**Background**

Hotel staff spend much of the evening carrying towels, bottles and meals to rooms. We need a hotel delivery robot with two closed compartments. Staff load it at the desk; it rides the lift, opens one compartment for the guest and returns to its dock. The buyer runs a fleet over many hotels and pays for its own repairs.

**Goals**

- Carry 15 kg in all. Each compartment takes a 400 × 300 mm container 180 mm high; one also holds 300 mm wine bottles upright.
- Open only the ordered compartment, within 4 s, with a person 100 mm in front. A moving door presses with at most 100 N.
- Hold a 1.5 litre spill inside the compartment.
- Travel at 1.2 m/s or more, and work 8 hours on a charge.
- Cross 15 mm steps, 40 mm lift gaps and 10° ramps. Stay put on the ramp when power fails.
- Never drive down a stair.
- Let a technician change the battery or a drive wheel on site, with the cabinet left in place.

**Constraints**

- Pass a 550 mm opening, turn on the spot within a 750 mm circle, and stand no taller than 1,100 mm.
- At most 65 kg empty, so that two people can lift it.
- Doors, sides and top withstand a 150 N push by hand.
- Emergency stop to ISO 13850, acting on travel and doors.
- The existing dock has two sprung contacts on its centre line, 58 and 80 mm above the floor, each pressing with up to 20 N.
- Indoors, on carpet and polished stone.
- 3,000 robots a year, at a works cost of 2,800 euros.
- The maker assembles and tests in house. It buys from foundries, forges, machinists, sheet-metal and welding shops, extruders, plastics and rubber moulders, spring makers, and electronics and cable firms.

---

## What a corridor and a lift ask

At the mass limit, the laden robot weighs 80 kg. A 10° ramp then pulls with 80 × 9.81 × sin 10° = 136 N. That sizes motors and parking brakes. The ramp's foot and the 15 mm step size the suspension; the turning circle keeps the axle near the middle.

| Choice | Taken | Rejected, and why |
|---|---|---|
| Compartments | One above the other | Side by side: two 300 mm containers already need 600 mm, and the opening is 550 |
| Drive | Two driven wheels near the middle, four castors | Driven wheels at the rear corners: the front would swing through 882 mm, not 641 |
| Ground contact | Sprung drive wheels, rigid castors | All rigid: the drive wheels would hang 14 mm clear at a ramp's foot |
| Doors | Sliding up and down | Hinged: a leaf over a 320 mm mouth sweeps about that far forward; only 100 mm is free |
| Frame | Laser-cut plates, extruded posts | Welded tube: the rail seats would need machining after welding, which the cost aim does not allow |

The body is 420 × 490 × 1,000 mm.

## Keeping the drive tyres on the floor

The front castors touch 126 mm ahead of the axle and the rear ones 232 mm behind it. With the drive wheels at a ramp's foot, the body rises there by 126 × tan 10° × 232/358 = 14 mm. Each wheel carrier can drop 17 mm and rise 21 mm.

Each carrier slides on two 12 mm hardened posts in long ball bushes. Four soft springs, 1 N/mm and compressed by 59 mm, give 236 N. With about 8.1 kg of wheels and carriers, the tyres press with 315 N. At full droop 247 N remains. Stiffer springs would lose more load over the same drop.

At 71.5 kg laden the ramp asks 122 N, so even at its foot a friction of 122/247 = 0.49 is enough; at the 80 kg limit it takes 0.55.

## Motors that fit beside the battery

Only about 54 mm lies between the tyre's inner face and the battery hatch. That is too short for a gear motor in line with the axle, so the motors are in the 165 mm wheels.

- Torque: 136 N × 0.0825 m / 2 = 5.6 N m a wheel, against 6 rated and 12 peak.
- Speed: 174 rpm gives 1.5 m/s.
- Parking: a spring-applied 6 N m brake in each hub holds 2 × 6/0.0825 = 145 N without power. Against 136 N that is too little margin: each needs 1.5 × 5.6 = 8.4 N m, and its room in the hub is to be checked.

The 10 mm steel chassis plate keeps the centre of mass low. The front castor bridge is aluminium and the rear one steel, so that the centre of mass stays behind the axle.

## Two doors that pass each other

The upper door slides down outside the lower one; the lower slides up inside the upper. Their skins are stepped by 14 mm, which leaves 2 mm at the tightest point, where the upper door's yoke passes the lower door's side edges.

Each door hangs on an aluminium yoke, which runs on two 12 mm miniature rails. A cross shaft drives a belt on both sides, so the door cannot skew. A worm gear motor of 0.65 N m on a 9.55 mm pulley radius pulls 68 N; the door weighs about 14 N. At 100 rpm it moves 100 mm/s. The worm locks itself and saves a separate latch and its wiring, which serves the cost aim.

Going down, motor and weight together press with 82 N. Soft edges at sill and brow reverse the doors at about 15 N.

The price is a lip: lowered by 278 mm, the upper door's tongue still stands 83 mm above the compartment's floor. Clear height above it is 236 mm.

## Goods, spills and sight

The liners narrow toward the back for moulding. At the back they are still 315 mm wide, and the upper one is 310 mm high. A 42 mm threshold makes each floor a tray. Nose-down on a 10° ramp, a spill gathers behind it in a wedge: 42²/(2 × tan 10°) × 320 mm gives 1.6 litres, where 18 mm would hold only 0.3. On the level the tray takes 5.5 litres. The price is height: a 180 mm container goes in over the lower threshold with 8 mm to spare under the back of the ceiling, and is then set down.

The lidar looks out between base and cabinet. The risers that carry the cabinet leave it about 240° of view. A lidar on top would miss feet and bags. A depth camera watches for stairs ahead; six drop sensors guard slow turning, reversing and docking.

## Power, stop and cables

The 25.6 V, 20 Ah pack holds 512 Wh. At a mean of 60 W it lasts 8.5 hours. The stop button's two contacts drop two relays in series, which feed wheels and doors; the brakes then close.

Two charging strips sit flush in a service panel fixed to the frame. The rear shell therefore carries no wires. One braided trunk climbs a rear post to the head. The doors carry no wires, and the motor leads have slack for the suspension.

## How the pieces are made at 3,000 a year

| Pieces | Material | Process | What it asks of the shape |
|---|---|---|---|
| Doors, side and rear skins, top, sill | ABS | Injection moulded in white | 3 mm walls, draft, slots for shrinkage |
| Base shells; service panel | PC-ABS; PC-ABS V0 | Injection moulded, drilled | Screw holes across the draw are drilled |
| Liners | HIPS | Injection moulded | Taper toward the back |
| Lenses, window | PC | Injection moulded | A lip behind the wall for bonding |
| Chassis plate, rear bridge, deck | Steel S235 | Laser-cut; bridge folded | Post holes reamed |
| Front bridge, floor, shelves, head plate, yokes | Aluminium 5052 | Laser-cut; all but the floor folded or rolled | One thickness a piece |
| Uprights, jambs | Aluminium 6063 | Extruded, drilled | Screw ports run full length |
| Wheel carriers | Aluminium 6061 | Sawn from extrusion, milled | Both bush seats bored in one set-up |

Thermoformed skins would need cheaper tools, but could not form the hooks, ribs and screw cups. Laser-cut plates need no dies. One drilling pattern lets the front upright serve both sides.

Motors, castors, rails, bushes, battery, computers and sensors are bought.

## Building it, and opening it again

Castor bridges, posts and wheel units go onto the chassis. Computer and boards follow, then the deck is pressed down on the springs in a fixture. The battery enters from below. The cabinet frame bolts to four risers; drives, liners, doors and skins follow, and the base shells come last.

For a battery change the robot is raised and four tray screws are undone; then the plug and four strap screws free the pack. For a wheel, both base shells come off first, to reach its plugs and to let its axle slide out sideways; its four clamp screws are reached through 11 mm holes in the chassis.

## Check against the brief

| Target | Verdict |
|---|---|
| 400 × 300 × 180 mm containers | Met: 409 × 315 mm; 196 mm clear height below, 188 at the back, and 236 above |
| 300 mm bottles | Met: 310 mm at the back; they go in tilted over the lip |
| 15 kg | Wheel drive sized for it; shelves to be tested |
| Open in 4 s, 100 mm in front | Met: 2.8 s, no swing; each door has its own motor, so the other stays shut |
| Door force 100 N | 82 N steady; impact to be tested |
| 1.5 litre spill | Met by volume: 5.5 litres on the level, 1.6 nose-down on a 10° ramp at steady speed. Missed when braking there above about 0.1 m/s²: a higher threshold is to be worked out against the 8 mm to spare; bonded joint to be tested |
| 1.2 m/s | Met: 1.5 |
| 8 hours | 8.5 when new, if the mean is 60 W, to be measured; missed once the pack has lost 6%: it needs 24 Ah, 8.2 hours at 80%, and about 1 kg more; its fit under the deck to be checked |
| 15 mm step | Rolling at 0.3 m/s, to be tested; from rest on polished stone, expected to miss, so the controller backs it off half a metre for a run-up: at 0.5 m/s² it reaches 0.3 m/s in 90 mm, for a friction of 80 × 0.5/315 = 0.13. Without that room behind, still missed: that takes larger castors and more spring load on the drive wheels, both to be worked out together with the castors' wells and bridges |
| 40 mm gap | A 75 mm castor sinks only 6 mm; pulling out from rest to be tested |
| 10° ramp | Torque met: 5.6 N m a wheel against 12 peak, which leaves room for drag on carpet; heating on long ramps to be tested; brake margin too thin; grip to be tested |
| Stairs | To be tested: above 0.3 m/s only the camera guards; a second, independent sensor must see edges beyond the stopping distance |
| Battery and wheel on site | Cabinet stays on; to be tried |
| 550 mm opening, 750 mm circle, 1,100 mm height | Met: 420, 641 and 1,000 |
| 65 kg | Met: 53 kg specified, about 56.5 estimated from the pieces; to be weighed |
| 150 N push | To be tested; the lower door's edge may give 5 mm |
| ISO 13850 | Missed: the stop button, 160 mm up, must move to the top cover (0.6 to 1.7 m asked) and gain the yellow surround that it lacks; its seat there and four more wires in the trunk are to be worked out; the rest to be tested |
| Dock | Met in place: strips on the centre line at 58 and 80 mm. 20 N stresses each to at most (20 × 66/4)/(14 × 0.8²/6) = 221 MPa, so hard-rolled bronze must be specified |
| 3,000 a year | Processes chosen for it; assembly time in house is to be worked out |
| 2,800 euros | Not costed, which must be done before release; shared uprights, die-free plates and worm locks serve it |

Three more weak spots remain. An empty robot may nod about 7° in an emergency stop from full speed, and further with the stronger brakes: the drives, with a reserve behind the relays for stops and power failure, must slow it gently before the brakes close, at a rate to be worked out. With a flat battery the doors have no hand release: each needs one, to free a trapped hand. Only overlapping skins seal them.

## It may still tip, roll off or trap a hand

Eight changes are not in the model below yet: stronger brakes, gentle stop, hand release, stair sensor, the stop button's move, the larger battery, larger castors with stronger springs, and higher thresholds. All eight hold up its release.

design.py (build123d, millimetres) builds the pieces and their assembly, and ends with product, the parts list, where each made piece names the folder of its shop programs. Its other words: bodies: what moves as one, the first standing still; joins: how the copies of a body hold; joints: a tree, each at 0 in the pose drawn; stops: copies that meet at the end of a range; couples: gears, screws, belts and cables; rolls: how it runs on the floor; springs: their two ends; order: each copy with the way it comes from, and how far; show: about six seconds of the product at work; along: threaded on before the wire is fixed; carries: the load of its use; yearly: how many are made in a year; spec: the ratings, loads, sizes and flows of such a product; drives: what moves each axis; tools: tool points with their payload; harnesses: wires and cables with their ends, holds and runs, cut to length. Part 1 of 4:

FILE: design.py
"""Hotel delivery robot: a differential drive base under a cabinet with two compartments and two sliding doors."""

import functools
import math

from build123d import *


# Outside. All upright corners share their centres; the doors face -y.
CORNER_X, CORNER_Y = 135, 170
BASE_R, CABINET_R, LOWER_DOOR_R = 75, 69, 55
BASE_X, BASE_Y = CORNER_X + BASE_R, CORNER_Y + BASE_R
CABINET_X, CABINET_Y = CORNER_X + CABINET_R, CORNER_Y + CABINET_R
HEIGHT = 1000
WALL = 3
DRAFT = 0.6
SLOPE = math.tan(math.radians(DRAFT))
SEAM = 1
PLAY = 0.3  # between mouldings
SHELL_Z0, SHELL_Z1, SHELL_EDGE = 31, 226, 6
SHELL_RIM = 20
SILL_Z0, SILL_Z1, SILL_EDGE = 246, 270, 4.5
LEDGE_R, LEDGE_H, LEDGE_EDGE = 70, 10, 2  # the lower sensing edge
LEDGE_W = 25  # it reaches in under both doors' rims
SILL_OPEN_X, SILL_OPEN_Y, KERB_H = 188, (-180, 222), 16
GROOVE_DEPTH = 3
GROOVE_X, GROOVE_Z = CABINET_X - WALL / 2, SILL_Z1 - GROOVE_DEPTH
SLOT_Z, SLOT_W = 321, 6
SIDE_SEAM_Z, FRONT_SEAM_Z, SEAM_STEP_Y = 912, 930, (-224, -202)
RIM_Z, RAMP_Z, RAMP_ANGLE, CREST_R, BEVEL_ANGLE, TOP_EDGE = 962, 963, 7, 350, 28, 2
GLASS_W, GLASS_L, GLASS_Y = 268, 176, -97
GLASS_T, TAPE_T = 2, 0.5
ACTIVE_W, ACTIVE_L, ACTIVE_SHIFT = 217, 136, -5
PANEL_W, PANEL_L, PANEL_T, PANEL_HUMP = 246, 156, 10, 50
STOP_Z, STOP_MOUTH, STOP_HEAD = 160, 52, 30
STOP_FLOOR, STOP_DEPTH, STOP_HOLE = 36, 28, 22.3  # IEC 60947-5-1 panel hole
STOP_TRAVEL, STOP_BACK = 4, 47
WINDOW_W, WINDOW_H, WINDOW_Z, WINDOW_BEVEL = 58, 20, 201, 1.5
CREASE_AT, CREASE_L, CREASE_W, CREASE_DEPTH, CREASE_ANGLE = (51, 132), 70, 3, 0.7, 52
EYE = [(76, 163, 2), (150, 159, 150), (190, 164, 40), (204, 176, 6), (204, 192, 1), (184, 183, 50), (145, 179, 150), (88, 181, 8)]  # x, z, corner radius
LENS_LIP, LENS_LIP_T = 2.5, 1.2

# Screws: clearance hole, core hole and standoff stud by thread; pilot hole by self-tapping size
CLEAR = {3: 3.4, 4: 4.5, 5: 5.5, 6: 6.6, 8: 9}
CORE = {3: 2.5, 4: 3.3, 5: 4.2, 6: 5, 8: 6.8}
STUD_L = {3: 4, 4: 6}
SET_SCREW_L, TIE_MOUNT_H = 4, 4
PILOT = {2.9: 2.3, 3.5: 2.8, 4.2: 3.3}
NUT_HOLE = {3: 4.2, 4: 5.4}  # for the self-clinching nuts of the 2 mm sheets
PLATE_T, BRIDGE_T, FLOOR_T, DECK_T, TRAY_T, SHEET_T = 10, 8, 4, 3, 3, 2  # the thick chassis plate keeps the centre of mass low

# Chassis
CHASSIS_Z, CHASSIS_R = SHELL_Z0 + WALL, 67
CHASSIS_TOP = CHASSIS_Z + PLATE_T
SHELL_SIDE_SCREW, SHELL_END_SCREW = (196, 132), (68, 231)
WHEEL_D, WHEEL_W, WHEEL_X, HUB_D = 165, 45, 170, 130
AXLE_Y, AXLE_Z = -35, WHEEL_D / 2  # ahead of the centre of mass, so that the tyres keep their load in braking
BRAKE_D, BRAKE_PROUD = 104, 3
AXLE_D, AXLE_FLATS, LEAD_X, LEAD_RISE = 16, 14, 96, 16
ARCH_X, ARCH_Y = 142, 80
CHASSIS_ARCH_Y = 85  # behind the axle, clear of the tyre at full droop
CASTOR_X, CASTOR_Y, CASTOR_WELL = 125, 179, 126  # the wheels sweep 119
CASTOR_D, CASTOR_W, CASTOR_TREAD, CASTOR_H, CASTOR_TRAIL = 75, 48, 17, 94, 18
CASTOR_PLATE, CASTOR_PLATE_T, CASTOR_PITCH = 60, 2, 46
BRIDGE_X, BRIDGE_FOOT_X, BRIDGE_BEND = CORNER_X + CHASSIS_R, 76, 12
BRIDGE_WALL_Y, BRIDGE_WING_Y, BRIDGE_TOE_Y, BRIDGE_END_Y = 95, 121, 138, 222
BRIDGE_TOP = CASTOR_H + BRIDGE_T
BRIDGE_SCREWS = [(22, 124), (64, 124)]
DECK_Z, DECK_X = 186, 145
DECK_TOP = DECK_Z + DECK_T
PILLAR_X, PILLAR_Y, PILLAR_D = 74, 210, 14
POST_X, POST_Y, POST_D = 124, 38, 12
SPIGOT_D, SPIGOT_L, SPIGOT_PLAY, WASHER_T = 8, 2.6, 0.03, 1.6  # in holes reamed H7
CARRIER_Z, CARRIER_W, CARRIER_H, CARRIER_HOLE = 76, 32, 54, 14
CARRIER_POSTS, AXLE_SLOT = [(0, -POST_Y), (0, POST_Y)], (AXLE_D + 0.1, AXLE_Z + AXLE_FLATS / 2 - CARRIER_Z)
CAP_SCREW, CAP_W, CAP_T, CAP_L, CAP_THREAD, CAP_ACCESS = (8, 15), 35, 8, 46, 15, 11
BUSH_D, BUSH_L, BUSH_PROUD = 21, 57, 20  # LM12LUU
SPRING_D, SPRING_WIRE, SPRING_COILS, SPRING_FREE = 30, 2.1, 9, 115
SPRING_FITTED = DECK_Z - CARRIER_Z - CARRIER_H
BUMP_D, BUMP_BORE, BUMP_L = 22, 11.6, 15
DROOP, BUMP = CARRIER_Z - CHASSIS_TOP - BUMP_L, SPRING_FITTED - BUSH_PROUD - BUMP_L
LEAD_IN, PRESS, POST_THREAD, RISER_THREAD = 0.5, 0.015, 6, 8

# Supply, sensors and boards of the base
BATTERY_W, BATTERY_L, BATTERY_H, BATTERY_SOCKET = 140, 170, 135, (0, 50, 118)  # the plug lies in a recess and passes the hatch
HATCH_X, HATCH_Y, TRAY_X, TRAY_SCREW = 93, 91, 109, (101, 52)
STRAP_W, STRAP_X, STRAP_SCREW, PAD_T, PAD_SQUEEZE = 50, 72, (84, 15), 3, 1
BOARD_T, BOARD_LIFT, BOARD_EDGE, BOARD_CORNER = 1.6, 8, 5, 3
POWER_BOARD, DRIVE_BOARD, DOOR_BOARD, LIGHT_BOARD = (150, 92), (74, 92), (104, 84), (84, 32)
BOARD_Y, DRIVE_BOARD_AT, DOOR_BOARD_AT = 154, (121, 168), (78, -92)
PHASE_PEGS = (8, -39.3)  # of the motor's socket
LIGHT_HOLES, LIGHT_ROW = [(-22, -10), (22, -10)], 8
REFLECTOR_X, REFLECTOR_BEND_X, REFLECTOR_R, REFLECTOR_ANGLE = 68, 133, 60, 75
REFLECTOR_Z, REFLECTOR_H, REFLECTOR_T, REFLECTOR_SCREW = 172, 56, 1, (104, 20, 23)
LED_X, LED_W, LED_T, LED_CAP = 80, 8, 2, 6
COMPUTER_W, COMPUTER_L, COMPUTER_H, COMPUTER_EAR = 128, 100, 36, 2
LIDAR_Y, LIDAR_W, LIDAR_H, LIDAR_SCREWS = -180, 50, 70, [(-20, -20), (20, 20)]
CAMERA_Y, CAMERA_W, CAMERA_SCREWS = -215, 60, [(-22, 0), (22, 0)]
DROP_R, DROP_ANGLE, DROP_END_Y = 61, 20, 231  # one in each corner, 9 outside the castor's sweep, and one in the middle of each end
DROP_W, DROP_L, DROP_H, DROP_EAR, DROP_PITCH, DROP_SOCKET_Z = 18, 13, 14, 2, 26, 9
SIGHT_W, SIGHT_D = 10, 14  # the beam's way through the plate under a drop sensor, and through the shell's rim
FAN_Z, FAN_LIFT, FAN_W, FAN_T, FAN_PITCH = 122, 6, 50, 10, 40
FRONT_WAY, REAR_WAY, HEAD_WAY, WAY_D, SENSOR_WAY_D = (-108, -160), (70, 135), (172, 116), 30, 12  # cable ways
SHELL_PLUG, EDGE_PLUG_Y = (-164, 96, 180), 60  # inline pairs: behind the seam, and under a window of the lower shelf
SERVICE_X, SERVICE_FOOT_T, SERVICE_FOOT_SCREW, SERVICE_TOP_SCREW = 70, 2.4, (57, 230), (34, 214)
BUTTON_X, BUTTON_Z, SONAR_Z, WELL_D, WELL_DEPTH = 38, 165, 135, 24, 5
BUTTON_YS = (BASE_Y, BASE_Y - WELL_DEPTH)  # power and release
BUTTON_D, BUTTON_HOLE, BARREL_L, BUTTON_TRAVEL = 16, 16.2, 22, 2
SWITCH_W, SWITCH_H, SWITCH_DEPTH, SWITCH_TAB_X = 30, 22, 22, 7  # panel cut-out
CONTACT_ZS, CONTACT_L, CONTACT_W, CONTACT_T = (58, 80), 50, 14, 0.8
CONTACT_SEAT, CONTACT_SCREWS, CONTACT_TAIL, TAB_W = 10, (-33, 33), 50, 6.3  # DIN 46244 tab 6.3 x 0.8
LID_LIFT, LID_R, LID_SCREW = 25, 68, (134, 124)
RISERS, RISER_D = [(-120, -100), (120, -100), (-120, 175), (120, 175)], 20  # they leave the lidar 240 degrees of view
DUCT_D, DUCT_WALL = 40, 2

# Cabinet frame
FLOOR_Z, FLOOR_R = SILL_Z0, 71
FLOOR_TOP = FLOOR_Z + FLOOR_T
HEAD_Z = 905
HEAD_TOP = HEAD_Z + SHEET_T
UPRIGHT_L, UPRIGHT_Z = HEAD_Z - FLOOR_TOP, (HEAD_Z + FLOOR_TOP) / 2
FRAME_X, REAR_POST_Y, REAR_POST_W = 165, 150, 20
REAR_POST_X = FRAME_X + REAR_POST_W / 2
SHELF_ZS, LIP_H, LIP_HOLE, LIP_SCREW_X, REAR_LIP_Y = (301, 575), 20, 12, 100, 228
SILL_SCREWS = [(-110, -202), (110, -202), (-60, 231), (60, 231), (-194, 20), (194, 20)]
SKIN_SCREW_ZS, SKIN_TAB_T, SKIN_TONGUE_X = (340, 610, 870), 2.2, 198
RIB_T, RIB_H, SKIN_RIB_ZS, DOOR_RIB_XS, DOOR_RIB_ZS = 1.5, 8, range(315, 900, 64), range(-135, 136, 45), (800, 860, 916)
HOOK_ZS, HOOK_W, HOOK_T, HOOK_L = (350, 490, 630, 770), 24, 1.8, 7
JAMB_T, JAMB_WEB_Y, JAMB_BLADE_Y, JAMB_PORT_YS, JAMB_ACCESS = 2.5, -157, -136, (-183, -171), 8
FIN_Y, FIN_T = -17.5, 2
SCREW_SLOT = 7  # lets long mouldings shrink and grow on the frame
CUP_D, CUP_FLOOR = 11, 2.5
BIN_W, BIN_L, UPPER_BIN_H, LOWER_BIN_H, BIN_R = 320, 409, 315, 235, 12
MOUTH_Y, FASCIA_X, SPRUE_D, SPRUE_STUB = -192, 172, 5.5, 7
THRESHOLD_H, BROW_X, BROW_Z, BROW_R = 42, 196, 937, 62
BROW_STEP_X, BROW_DROP, WING_X = (168, 190), 20, 180  # it steps down behind the top's skirt, and its wings reach back beside the head plate
EDGE_W, EDGE_H, EDGE_NOSE, EDGE_LEAD_X = 10, 16, 3, 50  # the upper sensing edge
LAMP_DROP, LAMP_BOSS, LAMP_SLOT = 36, 6.5, (70, 8)
TOP_POSTS, TOP_POST_L = [(-190, -122), (190, -122), (-180, 185), (180, 185)], 40
MIC_Y, MIC_Z, MIC_D, MIC_RING, MIC_SCREWS = 87, 988, 84, 70, [(-24, 0), (24, 0)]
BOOT_D, BOOT_H, BOOT_SQUEEZE, MIC_COLLAR_D = 6, 6, 0.5, 5
BOOT_FITTED = BOOT_H - BOOT_SQUEEZE
SPEAKER_Y, SPEAKER_PITCH, SPEAKER_W, SPEAKER_L = 180, 112, 100, 45
AERIAL_XS, AERIAL_V = (-95, -35, 95), 118

# Sockets of the bought units: their mouths (width, height, depth) and places
MOUTHS = {"RJ45": (12, 8.5, 13), "USB-A": (12.5, 5.1, 12), "USB-C": (8.4, 2.6, 6.5), "Micro-Fit 2x2": (7, 7, 6), "XT60": (15.6, 8.3, 8), "U.FL": (2, 2, 0.8),
          "JST PH 2": (6, 4.6, 4.5), "JST PH 3": (8, 4.6, 4.5), "JST PH 4": (10, 4.6, 4.5), "JST PH 6": (14, 4.6, 4.5), "JST GH 4": (6.4, 4.3, 3), "JST XH 4": (12.4, 5.8, 6)}
COMPUTER_PORTS = {"supply": ("Micro-Fit 2x2", -1, 32), "lidar": ("USB-A", -1, 4), "camera": ("USB-A", -1, -20), "network": ("RJ45", 1, 0)}
PANEL_PORTS = {"network": ("RJ45", 105), "loudspeaker": ("JST PH 2", -22), "microphones": ("JST GH 4", 6), **{f"aerial {k + 1}": ("U.FL", x - 20) for k, x in enumerate(AERIAL_XS)}}
PANEL_PORT_Z, PANEL_SUPPLY, LIDAR_PORT, CAMERA_PORT_Y, MIC_SOCKET = -14, (50, -17), (14, 14), -4, (0, -15, -4.6)

# Doors. Each front upright has two tracks, mirrored about TRACK_Y; the upper door's stands TRACK_STEP further out.
UPPER_DOOR_Z, LOWER_DOOR_Z = 561, 282
LOWER_DOOR_TOP, DOOR_TONGUE_H, DOOR_TONGUE_Y = 575, 9, (-235.2, -232.8)
UPPER_STROKE, LOWER_STROKE = 278, 260
TRACK_Y, TRACK_T, TRACK_STEP = -92, 5, 9
SHELF_SCREW_S, RAIL_S, PORT_S, SENSOR_S, PULLEY_S = 8, 22, 34, 43, 60.5  # from TRACK_Y
PORT_RING, PORT_THREAD, NUT_SLOT_H, NUT_LIP = 7.6, 16, 6, 1.8
RAIL_W, RAIL_H, RAIL_PITCH, RAIL_SINK, RAIL_SPARE = 12, 8, 25, 4.5, 50  # MGN12H
CARRIAGE_W, CARRIAGE_L, CARRIAGE_H, CARRIAGE_PITCH = 27, 45.4, 13, 20  # MGN12H
BUFFER_D = 10
SENSOR_L, SENSOR_H, SENSOR_FOOT, SENSOR_REACH, SENSOR_PITCH = 24, 11.5, 7.5, 32, 8
YOKE_T, YOKE_LEG_H, DOOR_BOSS, DOOR_SCREW_XS = 3, 56, 3.5, (-115, 0, 115)
DOOR_SCREW_HOLE = 3.8  # for M3, with room for the moulded door's shrinkage
UPPER_YOKE, LOWER_YOKE = (602, 58), (396, 44)  # lower edge at the jamb, inner corner radius
APRON_ZS, APRON_WINDOW, APRON_WINDOWS_AT, APRON_RIB_XS = (296, 560), (90, 64), (62, 44), range(-135, 136, 30)  # the lower yoke backs its door from rim to rim
BELT_PITCH, BELT_W, BELT_TEETH, PULLEY_TEETH = 3, 9, 390, 20  # HTD 3M
BELT_BACK, BELT_LAND, BELT_TOOTH = 0.8, 0.38, 1.15  # HTD 3M
PULLEY_R = PULLEY_TEETH * BELT_PITCH / (2 * math.pi)
PULLEY_FACE, PULLEY_FLANGE, PULLEY_FLANGE_D, PULLEY_HUB, IDLER_SLEEVE = 10.3, 1.2, 23, 7.5, 14
BELT_SPAN = (BELT_TEETH - PULLEY_TEETH) * BELT_PITCH / 2
BELT_X = FRAME_X + NUT_SLOT_H + IDLER_SLEEVE / 2
CLAMP_L, CLAMP_H, CLAMP_SCREWS = 30, 11.2, [(-5.5, -8), (6, 8)]
SHAFT_Z, SHAFT_D, SHAFT_L, SHAFT_FLAT, SHAFT_FLATS = 934, 8, 390, 0.6, (22, 163)
CHEEK_X, CHEEK_L, CHEEK_H, CHEEK_FOOT, CHEEK_T, CHEEK_SCREW = 159, 150, 40, 20, 4, (13, 40)
BEARING_D, BEARING_W, BEARING_FLANGE, BEARING_CHAMFER = 16, 5, 1.1, 0.3  # F688
CLIP_D, CLIP_T, CLIP_GROOVE = 7, 0.9, 1  # DIN 6799
CENTRE_DEPTH = 1.6
CLIP_X = CHEEK_X + BEARING_FLANGE + 0.1
GEARBOX_L, GEARBOX_W, GEARBOX_H, GEARBOX_MID, GEARBOX_SCREW = 58, 40, 33, 11, (24, 15)
MOTOR_X, MOTOR_D, MOTOR_L, ENCODER_L, ENCODER_W, MOTOR_HUB, MOTOR_FOOT = 20, 31.5, 52, 12, 28, 12, (18, 20)


# ---------------------------------------------------------------- planes and sketches

CUT = Mode.SUBTRACT
UP, DOWN, LEFT, RIGHT, FRONT, BACK = (0, 0, 1), (0, 0, -1), (-1, 0, 0), (1, 0, 0), (0, -1, 0), (0, 1, 0)


def level(z):
    """Sketch in x and y; extrudes upward."""
    return Plane.XY.offset(z)


def frontal(y):
    """Sketch in x and z; extrudes toward -y."""
    return Plane.XZ.offset(-y)


def lateral(x):
    """Sketch in y and z; extrudes toward +x."""
    return Plane.YZ.offset(x)


def four(u, v, about=(0, 0)):
    return [(about[0] + a * u, about[1] + b * v) for a in (-1, 1) for b in (-1, 1)]


def pair(u, v):
    return [(-u, v), (u, v)]


def shifted(points, u, v):
    return [(a + u, b + v) for a, b in points]


def in_plan(places, points):
    """The x and y of these points of each placed copy."""
    return [tuple((place * Pos(*p)).position)[:2] for place in places for p in points]


def outline(plane, corners):
    """A polygon; a third number rounds that corner."""
    flat = [c[:2] for c in corners]
    area = sum(a[0] * b[1] - b[0] * a[1] for a, b in zip(flat, flat[1:] + flat[:1]))
    with BuildSketch(plane) as sketch:
        Polygon(*(flat if area > 0 else flat[::-1]), align=None)
        for u, v, radius in (c for c in corners if len(c) > 2):
            fillet(sketch.vertices().sort_by_distance((u, v, 0))[0], radius)
    return sketch.sketch


def rect(plane, u0, u1, v0, v1, radius=0):
    return pads(plane, [((u0 + u1) / 2, (v0 + v1) / 2)], abs(u1 - u0), abs(v1 - v0), radius)


def pads(plane, points, width, height, radius=0):
    with BuildSketch(plane) as sketch:
        with Locations(*points):
            RectangleRounded(width, height, radius) if radius else Rectangle(width, height)
    return sketch.sketch


def discs(plane, points, diameter):
    with BuildSketch(plane) as sketch:
        with Locations(*points):
            Circle(diameter / 2)
    return sketch.sketch


def ring(plane, diameter, bore=0):
    with BuildSketch(plane) as sketch:
        Circle(diameter / 2)
        if bore:
            Circle(bore / 2, mode=CUT)
    return sketch.sketch


def slots(plane, points, length, width, angle=0):
    with BuildSketch(plane) as sketch:
        with Locations(*points):
            SlotOverall(length, width, rotation=angle)
    return sketch.sketch


def hexagon(plane, across_flats):
    with BuildSketch(plane) as sketch:
        RegularPolygon(across_flats / 2, 6, major_radius=False)
    return sketch.sketch


def plan(z, radius):
    """The robot's plan with that corner radius."""
    return pads(level(z), [(0, 0)], 2 * (CORNER_X + radius), 2 * (CORNER_Y + radius), radius)


def symmetric(half):
    """A right half's corners, and their mirror images."""
    return half + [(-x, *rest) for x, *rest in half[::-1]]


def beside(before, corner, after, distance):
    """The corner of a line that runs that far to the right of before, corner, after, and 1 if it turns left there."""
    a, b = ((Vector(*q[:2]) - Vector(*p[:2])).normalized() for p, q in ((before, corner), (corner, after)))
    way = (a + b) / (1 + a.dot(b))
    return corner[0] + distance * way.Y, corner[1] - distance * way.X, math.copysign(1, a.cross(b).Z)


def grown(corners, distance):
    """An anticlockwise rounded polygon, larger all round."""
    moved = [beside(corners[k - 1], c, corners[(k + 1) % len(corners)], distance) for k, c in enumerate(corners)]
    return [(u, v, c[2] + turn * distance) for (u, v, turn), c in zip(moved, corners)]


def folded(plane, line, thickness, radius=None):
    """The section of folded sheet about its middle line; the inner radius is one thickness unless given."""
    middle = (radius or thickness) + thickness / 2
    past = lambda a, b: (2 * a[0] - b[0], 2 * a[1] - b[1])
    corners = []
    for run in (line, line[::-1]):
        run = [past(run[0], run[1]), *run, past(run[-1], run[-2])]
        side = [beside(*run[k - 1:k + 2], thickness / 2) for k in range(1, len(run) - 1)]
        corners += [side[0][:2], *[(u, v, middle + turn * thickness / 2) for u, v, turn in side[1:-1]], side[-1][:2]]
    return outline(plane, corners)


def mouth(kind, at, out, row):
    """The hollow of a socket, round its pins or its contact tongue."""
    width, height, depth = MOUTHS[kind]
    with BuildPart() as hollow:
        extrude(pads(Plane(at, row, out), [(0, 0)], width, height), -depth)
        if kind == "XT60":
            extrude(discs(Plane(at, row, out).offset(-0.5), pair(3.6, 0), 3.5), -depth, mode=CUT)
        elif kind in ("RJ45", "USB-A"):
            extrude(pads(Plane(at, row, out).offset(-0.5), [(0, height / 4)], width - 2, 1.8), -depth, mode=CUT)
    return hollow.part


def board_holes(size, about=(0, 0)):
    return four(size[0] / 2 - BOARD_EDGE, size[1] / 2 - BOARD_EDGE, about)


class Track:
    """Where a door's rail, belt and yoke lie on the right side. way: -1 in front of TRACK_Y, 1 behind it."""

    def __init__(self, name, way, step, stroke, door_radius, yoke, apron=None):
        self.name, self.way, self.step, self.stroke = name, way, step, stroke
        self.seat_x = FRAME_X + TRACK_T + step
        self.yoke_x = self.seat_x + CARRIAGE_H
        self.belt_x = BELT_X + step
        self.port = (FRAME_X + PORT_RING / 2 + step, TRACK_Y + way * PORT_S)
        self.rail_y, self.sensor_y, self.shaft_y = (TRACK_Y + way * s for s in (RAIL_S, SENSOR_S, PULLEY_S))
        self.strand_y = self.shaft_y - way * PULLEY_R
        self.rail_l = stroke + RAIL_SPARE
        self.shut_z = UPRIGHT_Z + way * stroke / 2
        self.rail_zs = [UPRIGHT_Z + 2 * RAIL_PITCH * k for k in range(-3, 4)]
        self.buffer_zs = [UPRIGHT_Z + end * (self.rail_l + BUFFER_D) / 2 for end in (-1, 1)]
        self.sensor_zs = [UPRIGHT_Z + end * (stroke / 2 + SENSOR_REACH) for end in (-1, 1)]
        self.sensor_screw_zs = [z + end * k * SENSOR_PITCH for z, end in zip(self.sensor_zs, (-1, 1)) for k in (0, 1)]
        self.yoke_z, self.yoke_r = yoke
        self.yoke_top = self.shut_z + YOKE_LEG_H / 2
        self.slot_x = self.yoke_x + YOKE_T / 2
        self.boss_y = -CORNER_Y - door_radius + WALL + DOOR_BOSS
        self.band_zs = apron or (self.yoke_z, self.yoke_top)
        self.door_screws = [(x, z) for x in DOOR_SCREW_XS for z in (self.band_zs[0] + 10, self.band_zs[1] - 10)]
        self.carriage_screws = four(CARRIAGE_PITCH / 2, CARRIAGE_PITCH / 2, (self.rail_y, self.shut_z))

    def clamp_screws(self, side):
        return [(self.strand_y + self.way * u, self.shut_z + side * self.way * v) for u, v in CLAMP_SCREWS]


LOWER = Track("lower", -1, 0, LOWER_STROKE, LOWER_DOOR_R, LOWER_YOKE, APRON_ZS)
UPPER = Track("upper", 1, TRACK_STEP, UPPER_STROKE, CABINET_R, UPPER_YOKE)
TRACKS = (LOWER, UPPER)
SIDES, SIDE_NAMES = (-1, 1), ("left", "right")
RAMP = math.radians(RAMP_ANGLE)
SCREEN = Plane((0, GLASS_Y, RAMP_Z + (GLASS_Y + CABINET_Y) * math.tan(RAMP)), (1, 0, 0), (0, -math.sin(RAMP), math.cos(RAMP)))
LIP_ZS, SHELF_SCREW_YS = (SHELF_ZS[0] - LIP_HOLE, SHELF_ZS[1] - LIP_HOLE, HEAD_Z + LIP_HOLE), (TRACK_Y - SHELF_SCREW_S, REAR_POST_Y)
LIP_SCREWS = [p for z in LIP_ZS for p in pair(LIP_SCREW_X, z)]
PORTS = [p for track in TRACKS for p in pair(*track.port)]
SHELL_SCREWS = [p for x, y in (SHELL_SIDE_SCREW, SHELL_END_SCREW) for p in pair(x, -y)]
CORNER_DROPS = [Pos(side * CORNER_X, end * CORNER_Y, BRIDGE_TOP) * Rot(0, 0, side * (end * DROP_ANGLE - 90)) * Pos(0, DROP_R) for end in SIDES for side in SIDES]  # their y points outward
END_DROPS = [Rot(0, 0, turn) * Pos(0, DROP_END_Y, CHASSIS_TOP) for turn in (180, 0)]
DROP_SCREWS, DROP_SOCKET = pair(DROP_PITCH / 2, 0), (0, -DROP_L / 2, DROP_SOCKET_Z)
SHELL_SIGHTS = in_plan(CORNER_DROPS[:2], [(0, 0)])
REFLECTOR_Y = -CORNER_Y - REFLECTOR_R
EYE_SCREWS = [p for side in SIDES for p in shifted(pair(REFLECTOR_SCREW[1], REFLECTOR_Z - REFLECTOR_SCREW[2]), side * REFLECTOR_SCREW[0], 0)]
FAN_SCREWS = four(FAN_PITCH / 2, FAN_PITCH / 2, (0, FAN_Z))
SERVICE_TOP, SERVICE_FEET = DECK_TOP + WALL, [(SERVICE_FOOT_SCREW, CHASSIS_TOP), (SERVICE_TOP_SCREW, DECK_TOP)]
SKIN_X, JAMB_Y = CABINET_X - WALL, SEAM - CORNER_Y
JAMB_X, HOOK_HEEL_Y = SKIN_X - PLAY, JAMB_BLADE_Y + HOOK_L + 1.5
HOOK_SPAN = (HOOK_ZS[0] - HOOK_W, HOOK_ZS[-1] + HOOK_W)
JAMB_PORTS = [(FRAME_X + 0.5 + PORT_RING / 2, y) for y in JAMB_PORT_YS]
JAMB_SCREWS = [p for port in JAMB_PORTS for p in pair(*port)]
JAMB_SLOTS = [(LOWER.slot_x, LOWER.yoke_z - 4, LOWER.yoke_top + LOWER_STROKE + 4), (UPPER.slot_x, SLOT_Z, UPPER.yoke_top + 4)]
LOWER_EDGE_Y, UPPER_EDGE_Y = LEDGE_W / 2 - CORNER_Y - LEDGE_R, DOOR_TONGUE_Y[1] + 1.5 + EDGE_W / 2
UPPER_EDGE_Z, BROW_Y, WRAP_END_Y = BROW_Z - 6, DOOR_TONGUE_Y[1] + 2 * PLAY, -CORNER_Y - SEAM
BIN_BACK_Y = MOUTH_Y + BIN_L + WALL
MIC_PORTS = [(MIC_RING / 2 * math.sin(k * math.pi / 3), MIC_RING / 2 * math.cos(k * math.pi / 3)) for k in range(6)]
PULLEY_SCREW = (PULLEY_FACE + PULLEY_HUB) / 2 + PULLEY_FLANGE


# ---------------------------------------------------------------- mouldings


def shell_plan(z, inset, open_y):
    """Half of the base's plan, which narrows away from the seam."""
    x, y = BASE_X - inset, BASE_Y - inset
    wide, narrow = x + open_y * SLOPE, x - y * SLOPE
    return outline(level(z), [(wide, open_y), (-wide, open_y), (-narrow, -y, BASE_R - inset), (narrow, -y, BASE_R - inset)])


@functools.cache
def shell_body(inset=0, open_y=-SEAM / 2):
    """Half of the base as a solid. Its bottom is level, so its top has the draft of both."""
    top = lambda y: (y, SHELL_Z1 - inset + 2 * SLOPE * y)
    with BuildPart() as body:
        extrude(shell_plan(SHELL_Z0 + inset, inset, open_y), SHELL_Z1)
        extrude(outline(lateral(0), [top(-2 * BASE_Y), top(BASE_Y), (BASE_Y, HEIGHT), (-2 * BASE_Y, HEIGHT)]), 2 * BASE_X, both=True, mode=CUT)
        rims = [e for e in body.edges() if e.center().Y < open_y - 1 and abs(e.tangent_at(0.5).Z) < 0.5]
        fillet(rims, SHELL_EDGE - inset)
    return body.part


def eye_prism(growth):
    """The light strip's opening, which widens inward."""
    with BuildPart() as prism:
        loft([outline(frontal(-BASE_Y - 1), grown(EYE, growth)), outline(frontal(-CORNER_Y), grown(EYE, growth + 1.5))], ruled=True)
    return prism.part


def stop_recess(wall):
    """Half section of the stop button's recess, about an axis along y."""
    floor = -BASE_Y + STOP_DEPTH + wall
    return outline(level(STOP_Z), [(0, -BASE_Y + wall / 2), (STOP_MOUTH / 2 + wall, -BASE_Y + wall / 2), (STOP_FLOOR / 2 + 0.75 * wall, floor, 2 + wall), (0, floor)])


STOP_AXIS = Axis((0, 0, STOP_Z), (0, 1, 0))


def face_hollows():
    """The creases that run from the eyes toward the chin, and the bevel round the oval window."""
    face, (x, z) = frontal(-BASE_Y), CREASE_AT
    with BuildPart() as hollows:
        for side in SIDES:
            extrude(slots(face, [(side * x, z)], CREASE_L, CREASE_W, side * CREASE_ANGLE), -CREASE_DEPTH, taper=55)
        extrude(slots(face, [(0, WINDOW_Z)], WINDOW_W + 2 * WINDOW_BEVEL, WINDOW_H + 2 * WINDOW_BEVEL), -WINDOW_BEVEL - 0.5, taper=45)
    return hollows.part


def plain_shell(arch_y):
    """Its bottom rim is cut back for the drive wheels, the castors' sweep and the middle drop sensor"""
    arch = WHEEL_X + WHEEL_W / 2 + 5
    with BuildPart() as shell:
        add(shell_body())
        add(shell_body(WALL, 5), mode=CUT)
        extrude(shell_plan(0, SHELL_RIM, 5), HEIGHT, mode=CUT)
        extrude(outline(level(0), [(-arch - 1, 5), (-arch, -arch_y, 4), (arch, -arch_y, 4), (arch + 1, 5)]), CHASSIS_TOP, mode=CUT)
        extrude(discs(level(0), pair(CASTOR_X, -CASTOR_Y), CASTOR_WELL - 1), CHASSIS_TOP, mode=CUT)
        extrude(outline(level(0), symmetric([(SIGHT_D / 2, -DROP_END_Y - SIGHT_D / 2, 4), (SIGHT_D / 2 + 1, SIGHT_D - DROP_END_Y)])), CHASSIS_TOP, mode=CUT)
    return shell.part


def drilled_shell(moulding):
    """With the holes for its screws and for the corner drop sensors' beams"""
    with BuildPart() as shell:
        add(moulding)
        extrude(discs(level(0), SHELL_SCREWS, CLEAR[4]), CHASSIS_TOP, mode=CUT)
        extrude(discs(level(0), SHELL_SIGHTS, SIGHT_D), CHASSIS_TOP, mode=CUT)
    return shell.part


def front_moulding():
    eye = eye_prism(0)
    with BuildPart() as shell:
        extrude(discs(frontal(REFLECTOR_Y), EYE_SCREWS, 6), BASE_Y + REFLECTOR_Y - 2, taper=-2 * DRAFT)
        add(plain_shell(ARCH_Y - AXLE_Y))
        extrude(discs(frontal(REFLECTOR_Y), EYE_SCREWS, PILOT[2.9]), BASE_Y + REFLECTOR_Y - WALL, mode=CUT)
        add(face_hollows(), mode=CUT)
        revolve(stop_recess(WALL), STOP_AXIS)
        revolve(stop_recess(0), STOP_AXIS, mode=CUT)
        extrude(discs(frontal(-CORNER_Y), [(0, STOP_Z)], STOP_HOLE), BASE_R, mode=CUT)
        extrude(slots(frontal(-BASE_Y + WALL), [(0, WINDOW_Z)], WINDOW_W, WINDOW_H), WALL, mode=CUT)
        add([eye, eye.mirror(Plane.YZ)], mode=CUT)
    return shell.part


def make_front_shell():
    return drilled_shell(front_moulding())


def rear_moulding():
    """With a window for the service panel, so that it carries no wires"""
    with BuildPart() as shell:
        add(plain_shell(ARCH_Y + AXLE_Y))
        extrude(rect(frontal(-BASE_Y + WALL), -SERVICE_X - SEAM, SERVICE_X + SEAM, CHASSIS_TOP - SEAM, SERVICE_TOP + SEAM, 4 + SEAM), WALL, taper=3, mode=CUT)
    return shell.part


def make_rear_shell():
    return drilled_shell(rear_moulding())


def release_well(wall):
    """The release button lies sunk in it, where nothing that the robot backs against can press it"""
    with BuildPart() as well:
        extrude(discs(frontal(wall / 2 - BASE_Y), [(-BUTTON_X, BUTTON_Z)], WELL_D + 1.5 * wall), -WELL_DEPTH - wall / 2, taper=10)
    return well.part


def service_plate():
    with BuildPart() as plate:
        extrude(rect(frontal(WALL - BASE_Y), -SERVICE_X, SERVICE_X, CHASSIS_TOP, SERVICE_TOP, 4), WALL, taper=1.5)
    return plate.part


def service_moulding():
    """Stands between chassis and deck, with the main switch, buttons, sonars, fan and charging strips"""
    inside, strip_seat, fan_seat = (frontal(depth - BASE_Y) for depth in (WALL, CONTACT_SEAT, WALL + FAN_LIFT))
    bosses = [(x, z) for x in CONTACT_SCREWS for z in CONTACT_ZS]
    with BuildPart() as panel:
        add(service_plate())
        for (x, y), z in SERVICE_FEET:
            for side in SIDES:  # the feet lie level, so their tops have the draft of both
                loft([rect(frontal(v), side * x - half, side * x + half, z, z + SERVICE_FOOT_T - 2 * SLOPE * (v + y + 2)) for v, half in ((WALL - BASE_Y, 8), (6 - y, 7))], ruled=True)
        add(release_well(WALL))
        add(release_well(0), mode=CUT)
        extrude(discs(inside, pair(BUTTON_X, BUTTON_Z) + pair(BUTTON_X, SONAR_Z), BUTTON_HOLE), WELL_DEPTH, both=True, mode=CUT)
        extrude(pads(inside, [(0, BUTTON_Z)], SWITCH_W, SWITCH_H), WALL, mode=CUT)
        extrude(slots(inside, [(7 * k, FAN_Z) for k in range(-2, 3)], 38, 4, 90), WALL, taper=3, mode=CUT)
        extrude(pads(inside, [(0, z) for z in CONTACT_ZS], CONTACT_L + 4, CONTACT_W + 2, 1), WALL, taper=3, mode=CUT)
        extrude(discs(strip_seat, bosses, 6.5), CONTACT_SEAT - 2, taper=-1)
        extrude(discs(strip_seat, bosses, PILOT[2.9]), CONTACT_SEAT - 2, mode=CUT)
        extrude(discs(fan_seat, FAN_SCREWS, 6.5), FAN_LIFT + 1, taper=-1)
        extrude(discs(fan_seat, FAN_SCREWS, PILOT[2.9]), FAN_LIFT + 1, mode=CUT)
    return panel.part


def make_service_panel():
    with BuildPart() as panel:
        add(service_moulding())
        for screw, z in SERVICE_FEET:
            extrude(discs(level(z), pair(screw[0], -screw[1]), CLEAR[3]), WALL, mode=CUT)
    return panel.part


def make_right_eye_lens():
    with BuildPart() as lip:
        add(eye_prism(LENS_LIP))
        add(shell_body(WALL, 5), mode=Mode.INTERSECT)
    with BuildPart() as lens:
        add(eye_prism(-0.2))
        add(shell_body(), mode=Mode.INTERSECT)
        add(lip.part)
        add(shell_body(WALL + LENS_LIP_T, 5), mode=CUT)
    return lens.part


def make_left_eye_lens():
    right = make_right_eye_lens()
    with BuildPart() as lens:
        mirror(right, Plane.YZ)
    return lens.part


def make_oval_window():
    with BuildPart() as window:
        extrude(slots(level(0), [(0, 0)], WINDOW_W - PLAY, WINDOW_H - PLAY), WALL, taper=1)
        extrude(slots(level(-LENS_LIP_T), [(0, 0)], WINDOW_W + 4 * LENS_LIP, WINDOW_H + LENS_LIP), LENS_LIP_T)
    return window.part


@functools.cache
def sill_body(inset=0):
    with BuildPart() as body:
        extrude(plan(SILL_Z0, BASE_R - inset), SILL_Z1 - SILL_Z0 - inset, taper=DRAFT)
        fillet(body.edges().group_by(Axis.Z)[-1], SILL_EDGE - inset)
    return body.part


def sill_grooves():
    """The side skins slide into them from behind."""
    with BuildPart() as grooves:
        extrude(pads(level(GROOVE_Z), pair(GROOVE_X, BASE_Y / 2), WALL + 2 * PLAY, 2 * CORNER_Y + BASE_Y), GROOVE_DEPTH + 1, taper=-2)
    return grooves.part


def sill_kerb():
    with BuildPart() as kerb:
        extrude(pads(level(SILL_Z1), [(0, SILL_OPEN_Y[0] - 2)], 2 * (FRAME_X - 1), 2.2), KERB_H, taper=1)
    return kerb.part


def make_sill():
    """It runs on under the compartments' mouths to a kerb, which keeps spills off the lidar."""
    (front, rear), room = SILL_OPEN_Y, 2 * PLAY
    wing_x, wing_y = JAMB_PORTS[0][0] + PORT_RING / 2 + room, MOUTH_Y + WALL - room
    opening = [(FRAME_X - room, front), (FRAME_X - room, wing_y), (wing_x, wing_y), (wing_x, JAMB_Y - room), (JAMB_X + room, JAMB_Y - room),
               (JAMB_X + room, FIN_Y + 6), (SILL_OPEN_X, FIN_Y + 6), (SILL_OPEN_X, rear, 30)]
    with BuildPart() as sill:
        extrude(pads(level(GROOVE_Z - 2), pair(GROOVE_X + 3, BASE_Y / 2 - 2), 14, 2 * CORNER_Y + BASE_Y), 3, taper=-2)
        add(sill_body(WALL / 2), mode=Mode.INTERSECT)
        add(sill_body() - sill_body(WALL))
        extrude(discs(level(SILL_Z1), [(EDGE_LEAD_X, LOWER_EDGE_Y)], 8), -WALL, mode=CUT)
        extrude(discs(level(FLOOR_TOP), SILL_SCREWS, 8), SILL_Z1 - FLOOR_TOP - 2, taper=-DRAFT)
        extrude(discs(level(FLOOR_TOP), SILL_SCREWS, PILOT[4.2] + 0.2), SILL_Z1 - FLOOR_TOP - WALL, taper=DRAFT, mode=CUT)
        extrude(outline(level(GROOVE_Z - WALL), symmetric(opening)), 2 * WALL + 1, taper=2, mode=CUT)
        add(sill_kerb())
        add(sill_grooves(), mode=CUT)
    return sill.part


@functools.cache
def wrap(radius, thickness=WALL):
    """A wall across the front and round both corners, of full height."""
    with BuildPart() as wall:
        extrude(plan(0, radius), HEIGHT)
        extrude(plan(0, radius - thickness), HEIGHT, mode=CUT)
        extrude(rect(level(0), -BASE_X, BASE_X, WRAP_END_Y, BASE_Y), HEIGHT, mode=CUT)
    return wall.part


def wrap_side_view(radius, bottom, top):
    """What is kept of a wrap; both edges have draft."""
    front, rise = -CORNER_Y - radius - 1, radius * SLOPE
    return [(-CORNER_Y, top - rise), (-CORNER_Y, bottom + rise), (front, bottom), (front, top)]


def seam_line(lift):
    """The seam under the top cover, from the front round the corner."""
    return [(-CABINET_Y - 1, FRONT_SEAM_Z + lift + 0.2), (SEAM_STEP_Y[0] + lift / 2, FRONT_SEAM_Z + lift, 6), (SEAM_STEP_Y[1] + lift / 2, SIDE_SEAM_Z + lift, 6)]


def door(radius, side_view, track):
    with BuildPart() as leaf:
        add(wrap(radius))
        extrude(outline(lateral(0), side_view), BASE_X, both=True, mode=Mode.INTERSECT)
        extrude(discs(frontal(track.boss_y), track.door_screws, 8), DOOR_BOSS + 1, taper=-1)
        extrude(discs(frontal(track.boss_y), track.door_screws, 4), DOOR_BOSS + 1.1, mode=CUT)  # for M3 inserts
    return leaf.part


def make_upper_door():
    """Ribbed above its yoke. When it is shut, its tongue lies between the top's skirt and the liner's brow"""
    bottom = wrap_side_view(CABINET_R, UPPER_DOOR_Z, FRONT_SEAM_Z)[1:3]
    inner, (front, back), root, tip = WALL - CABINET_Y, DOOR_TONGUE_Y, FRONT_SEAM_Z + 0.2, FRONT_SEAM_Z + DOOR_TONGUE_H
    crest, low, high = frontal(inner + RIB_H), UPPER.yoke_top + 1.5, DOOR_RIB_ZS[-1]
    tongue = [(inner - 1, root - 2.6), (back, root - 2.4), (back, tip - 1.5), (back - 0.7, tip), (front + 0.7, tip), (front, tip - 3), (front, root), (inner - 1, root - 0.1)]
    with BuildPart() as ribs:
        extrude(pads(crest, [(x, (low + high) / 2) for x in DOOR_RIB_XS], RIB_T, high - low), RIB_H + 1, taper=-1)
        extrude(pads(crest, [(0, z) for z in DOOR_RIB_ZS], 2 * CABINET_X, RIB_T), RIB_H + 1, taper=-1)
        extrude(plan(0, CABINET_R - WALL / 2), HEIGHT, mode=Mode.INTERSECT)
    with BuildPart() as leaf:
        add(door(CABINET_R, [*bottom, *seam_line(0), (-CORNER_Y, SIDE_SEAM_Z - 0.4)], UPPER))
        add(ribs.part)
        extrude(outline(lateral(0), tongue), CORNER_X, both=True)
    return leaf.part


def make_lower_door():
    """Its ribs run from rim to rim and bear on the yoke's apron, so that a push does not load the bosses"""
    middle, length = (LOWER_DOOR_Z + LOWER_DOOR_TOP) / 2, LOWER_DOOR_TOP - LOWER_DOOR_Z - 2 * WALL
    with BuildPart() as leaf:
        add(door(LOWER_DOOR_R, wrap_side_view(LOWER_DOOR_R, LOWER_DOOR_Z, LOWER_DOOR_TOP), LOWER))
        extrude(pads(frontal(LOWER.boss_y), [(x, middle) for x in APRON_RIB_XS], RIB_T, length), DOOR_BOSS + 1, taper=-1)
    return leaf.part


def make_rear_skin():
    """With six screw cups and the loudspeaker's slots"""
    depth = CABINET_Y - REAR_LIP_Y
    with BuildPart() as skin:
        add(wrap(CABINET_R))
        extrude(outline(lateral(0), wrap_side_view(CABINET_R, SILL_Z1 + SEAM, FRONT_SEAM_Z)), BASE_X, both=True, mode=Mode.INTERSECT)
        extrude(discs(frontal(-REAR_LIP_Y), LIP_SCREWS, CUP_D + 4), depth - 2, taper=-2)
        extrude(discs(frontal(-REAR_LIP_Y - CUP_FLOOR), LIP_SCREWS, CUP_D), depth, taper=-2, mode=CUT)
        extrude(discs(frontal(-REAR_LIP_Y), LIP_SCREWS[2:4], CLEAR[4] + 0.5), depth, mode=CUT)
        extrude(slots(frontal(-REAR_LIP_Y), LIP_SCREWS[:2] + LIP_SCREWS[4:], SCREW_SLOT, CLEAR[4] + 0.5, 90), depth, mode=CUT)
        extrude(slots(frontal(-CABINET_Y + WALL), [(8 * k, HEAD_TOP + 7) for k in range(-6, 7)], 18, 3.5, 90), WALL, taper=3, mode=CUT)
    return skin.part


def make_right_side_skin():
    """It slides in from behind: its hooks take the jamb's lip, and its ribs bear on the front upright's fin"""
    tab_y, tab_x = REAR_POST_Y + REAR_POST_W / 2, REAR_POST_X - 7
    grip, tip, heel = JAMB_X - HOOK_T - 0.2, HOOK_HEEL_Y - HOOK_L, HOOK_HEEL_Y
    hook = [(SKIN_X + 1, heel), (grip, heel), (grip - 0.4, tip), (grip - HOOK_T, tip), (grip - HOOK_T, heel + HOOK_T - 0.2), (SKIN_X + 1, heel + HOOK_T)]
    lead_in = [(SKIN_X, heel), (SKIN_X, JAMB_Y), (SKIN_X + SLOPE * (heel - JAMB_Y), JAMB_Y)]
    root, toe = (SKIN_X + 1 - FRAME_X - REAR_POST_W) * SLOPE, (FRAME_X + REAR_POST_W - tab_x) * SLOPE
    tab = [(SKIN_X + 1, tab_y - root), (tab_x, tab_y + toe), (tab_x, tab_y + SKIN_TAB_T - 0.1), (SKIN_X + 1, tab_y + SKIN_TAB_T - 0.1 + root + toe)]
    tongue = [(SKIN_X + 1, SIDE_SEAM_Z - 3), (SKIN_TONGUE_X, SIDE_SEAM_Z - 2.8), (SKIN_TONGUE_X, SIDE_SEAM_Z + 8), (JAMB_X, SIDE_SEAM_Z + 7.9), (JAMB_X, SIDE_SEAM_Z),
              (SKIN_X, SIDE_SEAM_Z), (SKIN_X + 1, SIDE_SEAM_Z - 1)]
    with BuildPart() as skin:
        extrude(rect(lateral(SKIN_X), JAMB_Y, CORNER_Y, GROOVE_Z, SIDE_SEAM_Z), WALL, taper=1)
        fillet(skin.edges().group_by(Axis.X)[-1].filter_by(Axis.Z), 1)
        extrude(outline(frontal(0), tongue), tab_y, both=True)  # behind the top's skirt
        extrude(outline(level(HOOK_SPAN[0]), lead_in), HOOK_SPAN[1] - HOOK_SPAN[0], mode=CUT)
        for z in HOOK_ZS:
            extrude(outline(level(z), hook), HOOK_W / 2, both=True)
        for z in SKIN_RIB_ZS:
            extrude(rect(lateral(SKIN_X - RIB_H), FIN_Y - 1, tab_y + 1, z - RIB_T / 2, z + RIB_T / 2), RIB_H + 0.5, taper=-1)
        for z in SKIN_SCREW_ZS:
            extrude(outline(level(z), tab), 10, both=True)
        extrude(slots(frontal(tab_y), [(tab_x, z) for z in SKIN_SCREW_ZS], 18, 4), -WALL, mode=CUT)
        extrude(rect(lateral(SKIN_X - RIB_H), tab_y + 0.3, tab_y + 0.3 + RIB_T, SKIN_RIB_ZS[0] - 2, SKIN_RIB_ZS[-1] + 2), RIB_H + 0.5, taper=-1)
    return skin.part


def make_left_side_skin():
    right = make_right_side_skin()
    with BuildPart() as skin:
        mirror(right, Plane.YZ)
    return skin.part


@functools.cache
def top_body(inset=0):
    """The head as a solid: a ramp that runs into a round crest, bevelled down to both sides."""
    centre_z = HEIGHT - CREST_R
    centre_y = (centre_z + CREST_R / math.cos(RAMP) - RAMP_Z) / math.tan(RAMP) - CABINET_Y
    crest = lambda a: (centre_y + (CREST_R - inset) * math.sin(a), centre_z + (CREST_R - inset) * math.cos(a))
    start, end, low = crest(-RAMP), crest(math.radians(28)), SIDE_SEAM_Z - 10
    nose = (-BASE_Y, start[1] - (start[0] + BASE_Y) * math.tan(RAMP))
    bevel = math.radians(BEVEL_ANGLE)
    roof = lambda x: (x, RIM_Z - inset / math.cos(bevel) + (CABINET_X - abs(x)) * math.tan(bevel))
    with BuildPart() as body:
        with BuildSketch(Plane.YZ):
            with BuildLine():
                ThreePointArc(start, crest(0), end)
                Polyline(end, (end[0], low), (-BASE_Y, low), nose, start)
            make_face()
        extrude(amount=BASE_Y, both=True)
        extrude(outline(frontal(0), [(-BASE_Y, low), (BASE_Y, low), roof(BASE_Y), roof(0), roof(-BASE_Y)]), 2 * BASE_Y, both=True, mode=Mode.INTERSECT)
        fillet([e for e in body.edges() if abs(e.center().X) < BASE_X and abs(e.tangent_at(0.5).Y) > 0.5], 25 - inset)
        extrude(plan(SIDE_SEAM_Z + SEAM, CABINET_R - inset), HEIGHT - SIDE_SEAM_Z, taper=DRAFT, mode=Mode.INTERSECT)
        if not inset:
            upward = [f for f in body.faces() if f.normal_at().Z > 0.5]
            fillet([e for f in upward for e in f.edges() if sum(e in g.edges() for g in upward) == 1], TOP_EDGE)
    return body.part


def glass_rebate():
    return pads(SCREEN.offset(-GLASS_T - TAPE_T), [(0, 0)], GLASS_W + SEAM, GLASS_L + SEAM, 2.5)

def make_top_cover():
    post_z, edge_z = HEAD_TOP + TOP_POST_L, FRONT_SEAM_Z + SEAM
    with BuildPart() as bosses:
        extrude(discs(level(post_z), TOP_POSTS, 9), HEIGHT - post_z, taper=-DRAFT)
        extrude(discs(level(post_z), TOP_POSTS, 5), 9, mode=CUT)  # for M4 inserts
        extrude(discs(level(post_z + 9), TOP_POSTS, 5), HEIGHT - post_z, taper=1, mode=CUT)
        extrude(discs(level(MIC_Z), shifted(MIC_SCREWS, 0, MIC_Y), 6), HEIGHT - MIC_Z, taper=-1)
        extrude(discs(level(MIC_Z), shifted(MIC_SCREWS, 0, MIC_Y), PILOT[2.9]), HEIGHT - MIC_Z, mode=CUT)
        extrude(discs(level(MIC_Z + BOOT_FITTED), shifted(MIC_PORTS, 0, MIC_Y), MIC_COLLAR_D), HEIGHT - MIC_Z, taper=-1)  # collars seal the ports on the microphones' boots
        add(top_body(WALL / 2), mode=Mode.INTERSECT)
    with BuildPart() as cover:
        add(top_body())
        add(top_body(WALL), mode=CUT)
        add(bosses.part)
        extrude(outline(lateral(0), [*seam_line(SEAM), (-CORNER_Y, SIDE_SEAM_Z), (-CABINET_Y - 1, SIDE_SEAM_Z)]), BASE_X, both=True, mode=CUT)
        extrude(outline(lateral(0), [(CORNER_Y - 0.4, SIDE_SEAM_Z), (CORNER_Y, edge_z), (BASE_Y, edge_z), (BASE_Y, SIDE_SEAM_Z)]), BASE_X, both=True, mode=CUT)
        extrude(pads(SCREEN.offset(-GLASS_T - TAPE_T - 2.5), [(0, 0)], GLASS_W + 6, GLASS_L + 6, 4), 2.5, taper=-10)  # ledge under the glass
        extrude(glass_rebate(), 4, taper=-10, mode=CUT)
        extrude(pads(SCREEN.offset(-6), [(0, 0)], PANEL_W + 3, PANEL_L + 3, 3), 4, taper=10, mode=CUT)
        extrude(discs(level(MIC_Z), shifted(MIC_PORTS, 0, MIC_Y), 1.5), HEIGHT - MIC_Z, mode=CUT)  # microphone ports
    return cover.part


@functools.cache
def bin_body(height, wall):
    """A compartment, of its nominal size at half depth. Its floor is level, so its ceiling has the draft of both."""
    def section(y):
        taper = (MOUTH_Y + BIN_L / 2 - y) * SLOPE
        half = BIN_W / 2 + wall + taper - 0.2
        return rect(frontal(y), -half, half, WALL - wall, WALL + height + wall + 2 * taper, BIN_R + wall)
    with BuildPart() as body:
        loft([section(MOUTH_Y), section(MOUTH_Y + BIN_L + wall)], ruled=True)
        fillet(body.edges().group_by(Axis.Y)[-1], 5 + wall)
    return body.part


def liner(height, fascia_top):
    lamp_z = height - LAMP_DROP
    seat = frontal(BIN_BACK_Y + LAMP_BOSS)
    with BuildPart() as box:
        add(bin_body(height, WALL))
        extrude(rect(frontal(MOUTH_Y + WALL), -FASCIA_X, FASCIA_X, -LIP_H, fascia_top, 4), WALL, taper=-2)
        add(bin_body(height, 0), mode=CUT)
        extrude(discs(frontal(MOUTH_Y + WALL), pair(LIP_SCREW_X, -LIP_HOLE), CLEAR[4]), WALL, mode=CUT)
        extrude(slots(frontal(BIN_BACK_Y), [(0, lamp_z + LIGHT_ROW)], *LAMP_SLOT), WALL, taper=-3, mode=CUT)
        extrude(discs(frontal(BIN_BACK_Y), [(0, height / 2)], SPRUE_D), -SPRUE_STUB, taper=2)
        extrude(discs(seat, shifted(LIGHT_HOLES, 0, lamp_z), 6.5), LAMP_BOSS + 1, taper=-2)
        extrude(discs(seat, shifted(LIGHT_HOLES, 0, lamp_z), PILOT[2.9]), LAMP_BOSS + 0.8, mode=CUT)
    return box.part


def make_lower_liner():
    return liner(LOWER_BIN_H, SHELF_ZS[1] - SHELF_ZS[0] - LIP_H - SEAM)


def brow_rise(y):
    """The brow's top is level, so its underside has the draft of both."""
    return 2 * SLOPE * (MOUTH_Y - y)


def brow_line(z, end_x):
    """At z in the middle, and stepped down toward the right end."""
    return [(BROW_STEP_X[0], z, 10), (BROW_STEP_X[1], z - BROW_DROP, 10), (end_x, z - BROW_DROP)]


def brow_section(y, low, high, end_x):
    return outline(frontal(y), symmetric(brow_line(low, end_x) + brow_line(high, end_x)[::-1]))


def make_upper_liner():
    """Its brow shuts off the head, backs the door's tongue and carries the upper sensing edge, whose ends lie under two gusseted wings"""
    back, brow_z = frontal(MOUTH_Y + WALL), BROW_Z - SHELF_ZS[1]
    top, gusset_x, gusset_z = brow_z + WALL + 1, BROW_X - 4, brow_z - BROW_DROP + 2
    with BuildPart() as wings:
        loft([brow_section(y, brow_z, brow_z + WALL + brow_rise(y), BROW_X + brow_rise(y)) for y in (MOUTH_Y, WRAP_END_Y)], ruled=True)
        extrude(outline(level(0), symmetric([(WING_X, MOUTH_Y), (WING_X + 5, WRAP_END_Y)])), top, mode=CUT)
        for x in (-gusset_x, gusset_x):
            loft([rect(frontal(y), x - half, x + half, gusset_z, z) for y, z, half in ((MOUTH_Y, brow_z, 1), (WRAP_END_Y, gusset_z + 2, 0.7))], ruled=True)
    with BuildPart() as box:
        loft([brow_section(y, brow_z + brow_rise(y), brow_z + WALL, BROW_X) for y in (MOUTH_Y, BROW_Y - 1)], ruled=True)
        extrude(rect(level(0), -BROW_X - 4, BROW_X + 4, BROW_Y, 0, BROW_R), top, mode=Mode.INTERSECT)
        add(liner(UPPER_BIN_H, top))
        extrude(outline(back, symmetric([*brow_line(brow_z + 1, BROW_X - 1), (BROW_X - 1, top, 4)])), WALL, taper=-2)
        add(wings.part)
        extrude(slots(back, pair(LIP_SCREW_X, LIP_ZS[2] - SHELF_ZS[1]), SCREW_SLOT, CLEAR[4], 90), WALL, mode=CUT)
        extrude(discs(back, [(EDGE_LEAD_X, UPPER_EDGE_Z - SHELF_ZS[1])], 8), WALL, mode=CUT)
    return box.part


def make_threshold():
    """Bonded and screwed across a compartment's mouth: it holds goods back, and makes the floor a tray for spills."""
    with BuildPart() as lip:
        extrude(rect(level(0), -FASCIA_X, FASCIA_X, -LIP_H, WALL + THRESHOLD_H, 4), WALL)
        extrude(discs(level(0), pair(LIP_SCREW_X, -LIP_HOLE), CLEAR[4]), WALL, mode=CUT)
    return lip.part


def make_lamp_diffuser():
    with BuildPart() as strip:
        extrude(pads(level(0), [(0, 0)], LAMP_SLOT[0] + 10, LAMP_SLOT[1] + 10, 2), SHEET_T)
    return strip.part


def clamp_block():
    with BuildPart() as block:
        extrude(rect(level(-CLAMP_H), -3.4, 4, -CLAMP_L / 2, CLAMP_L / 2, 1), CLAMP_H, taper=-DRAFT)
        extrude(discs(level(-CLAMP_H), CLAMP_SCREWS, 6.4), CLAMP_H, taper=-DRAFT)
    return block.part


def make_belt_clamp():
    """The belt's pitch line runs along y; z = 0 lies on the yoke, which closes the slot. The teeth are on +x."""
    depth = BELT_W + 0.7
    teeth = [(u, BELT_PITCH * k + v) for k in range(-5, 6) for u, v in ((BELT_LAND + BELT_TOOTH + 0.1, -0.85), (BELT_LAND + 0.1, -0.35), (BELT_LAND + 0.1, 0.35), (BELT_LAND + BELT_TOOTH + 0.1, 0.85))]
    with BuildPart() as clamp:
        add(clamp_block())
        extrude(outline(level(-depth), [(-BELT_BACK - 0.05, teeth[0][1]), *teeth, (-BELT_BACK - 0.05, teeth[-1][1])]), depth, taper=-DRAFT, mode=CUT)
        extrude(discs(level(-depth), CLAMP_SCREWS, PILOT[2.9] - 0.1), depth, taper=-DRAFT, mode=CUT)
    return clamp.part


# ---------------------------------------------------------------- sheet pieces

CASTORS = four(CASTOR_X, CASTOR_Y)
POSTS, CARRIERS = four(POST_X, POST_Y, (0, AXLE_Y)), pair(POST_X, AXLE_Y)
CAP_SCREWS = [p for at in CARRIERS for p in four(*CAP_SCREW, at)]
PILLARS = four(PILLAR_X, PILLAR_Y)
BRIDGE_FEET = [p for screw in BRIDGE_SCREWS for p in four(*screw)]
BASE_BOARD_HOLES = board_holes(POWER_BOARD, (0, BOARD_Y)) + [p for at in pair(*DRIVE_BOARD_AT) for p in board_holes(DRIVE_BOARD, at)]
CHEEK_SCREWS = four(CHEEK_X - CHEEK_SCREW[0], CHEEK_SCREW[1], (0, TRACK_Y))
BRACKET_SCREWS = [(t.way * (MOTOR_X - MOTOR_FOOT[0]), t.shaft_y + GEARBOX_MID + v * MOTOR_FOOT[1]) for t in TRACKS for v in SIDES]
HEAD_SMALL_SCREWS = board_holes(DOOR_BOARD, DOOR_BOARD_AT) + pair(SPEAKER_PITCH / 2, SPEAKER_Y)
SENSOR_WAY = (FRAME_X + TRACK_T + TRACK_STEP + 8, TRACK_Y)


def sight_notch(place, zero):
    """Under a drop sensor, and open to the plate's edge. zero: the height of the piece's origin."""
    return slots(Plane(place).offset(-zero), [(0, SIGHT_W)], 3 * SIGHT_W, SIGHT_W, 90)
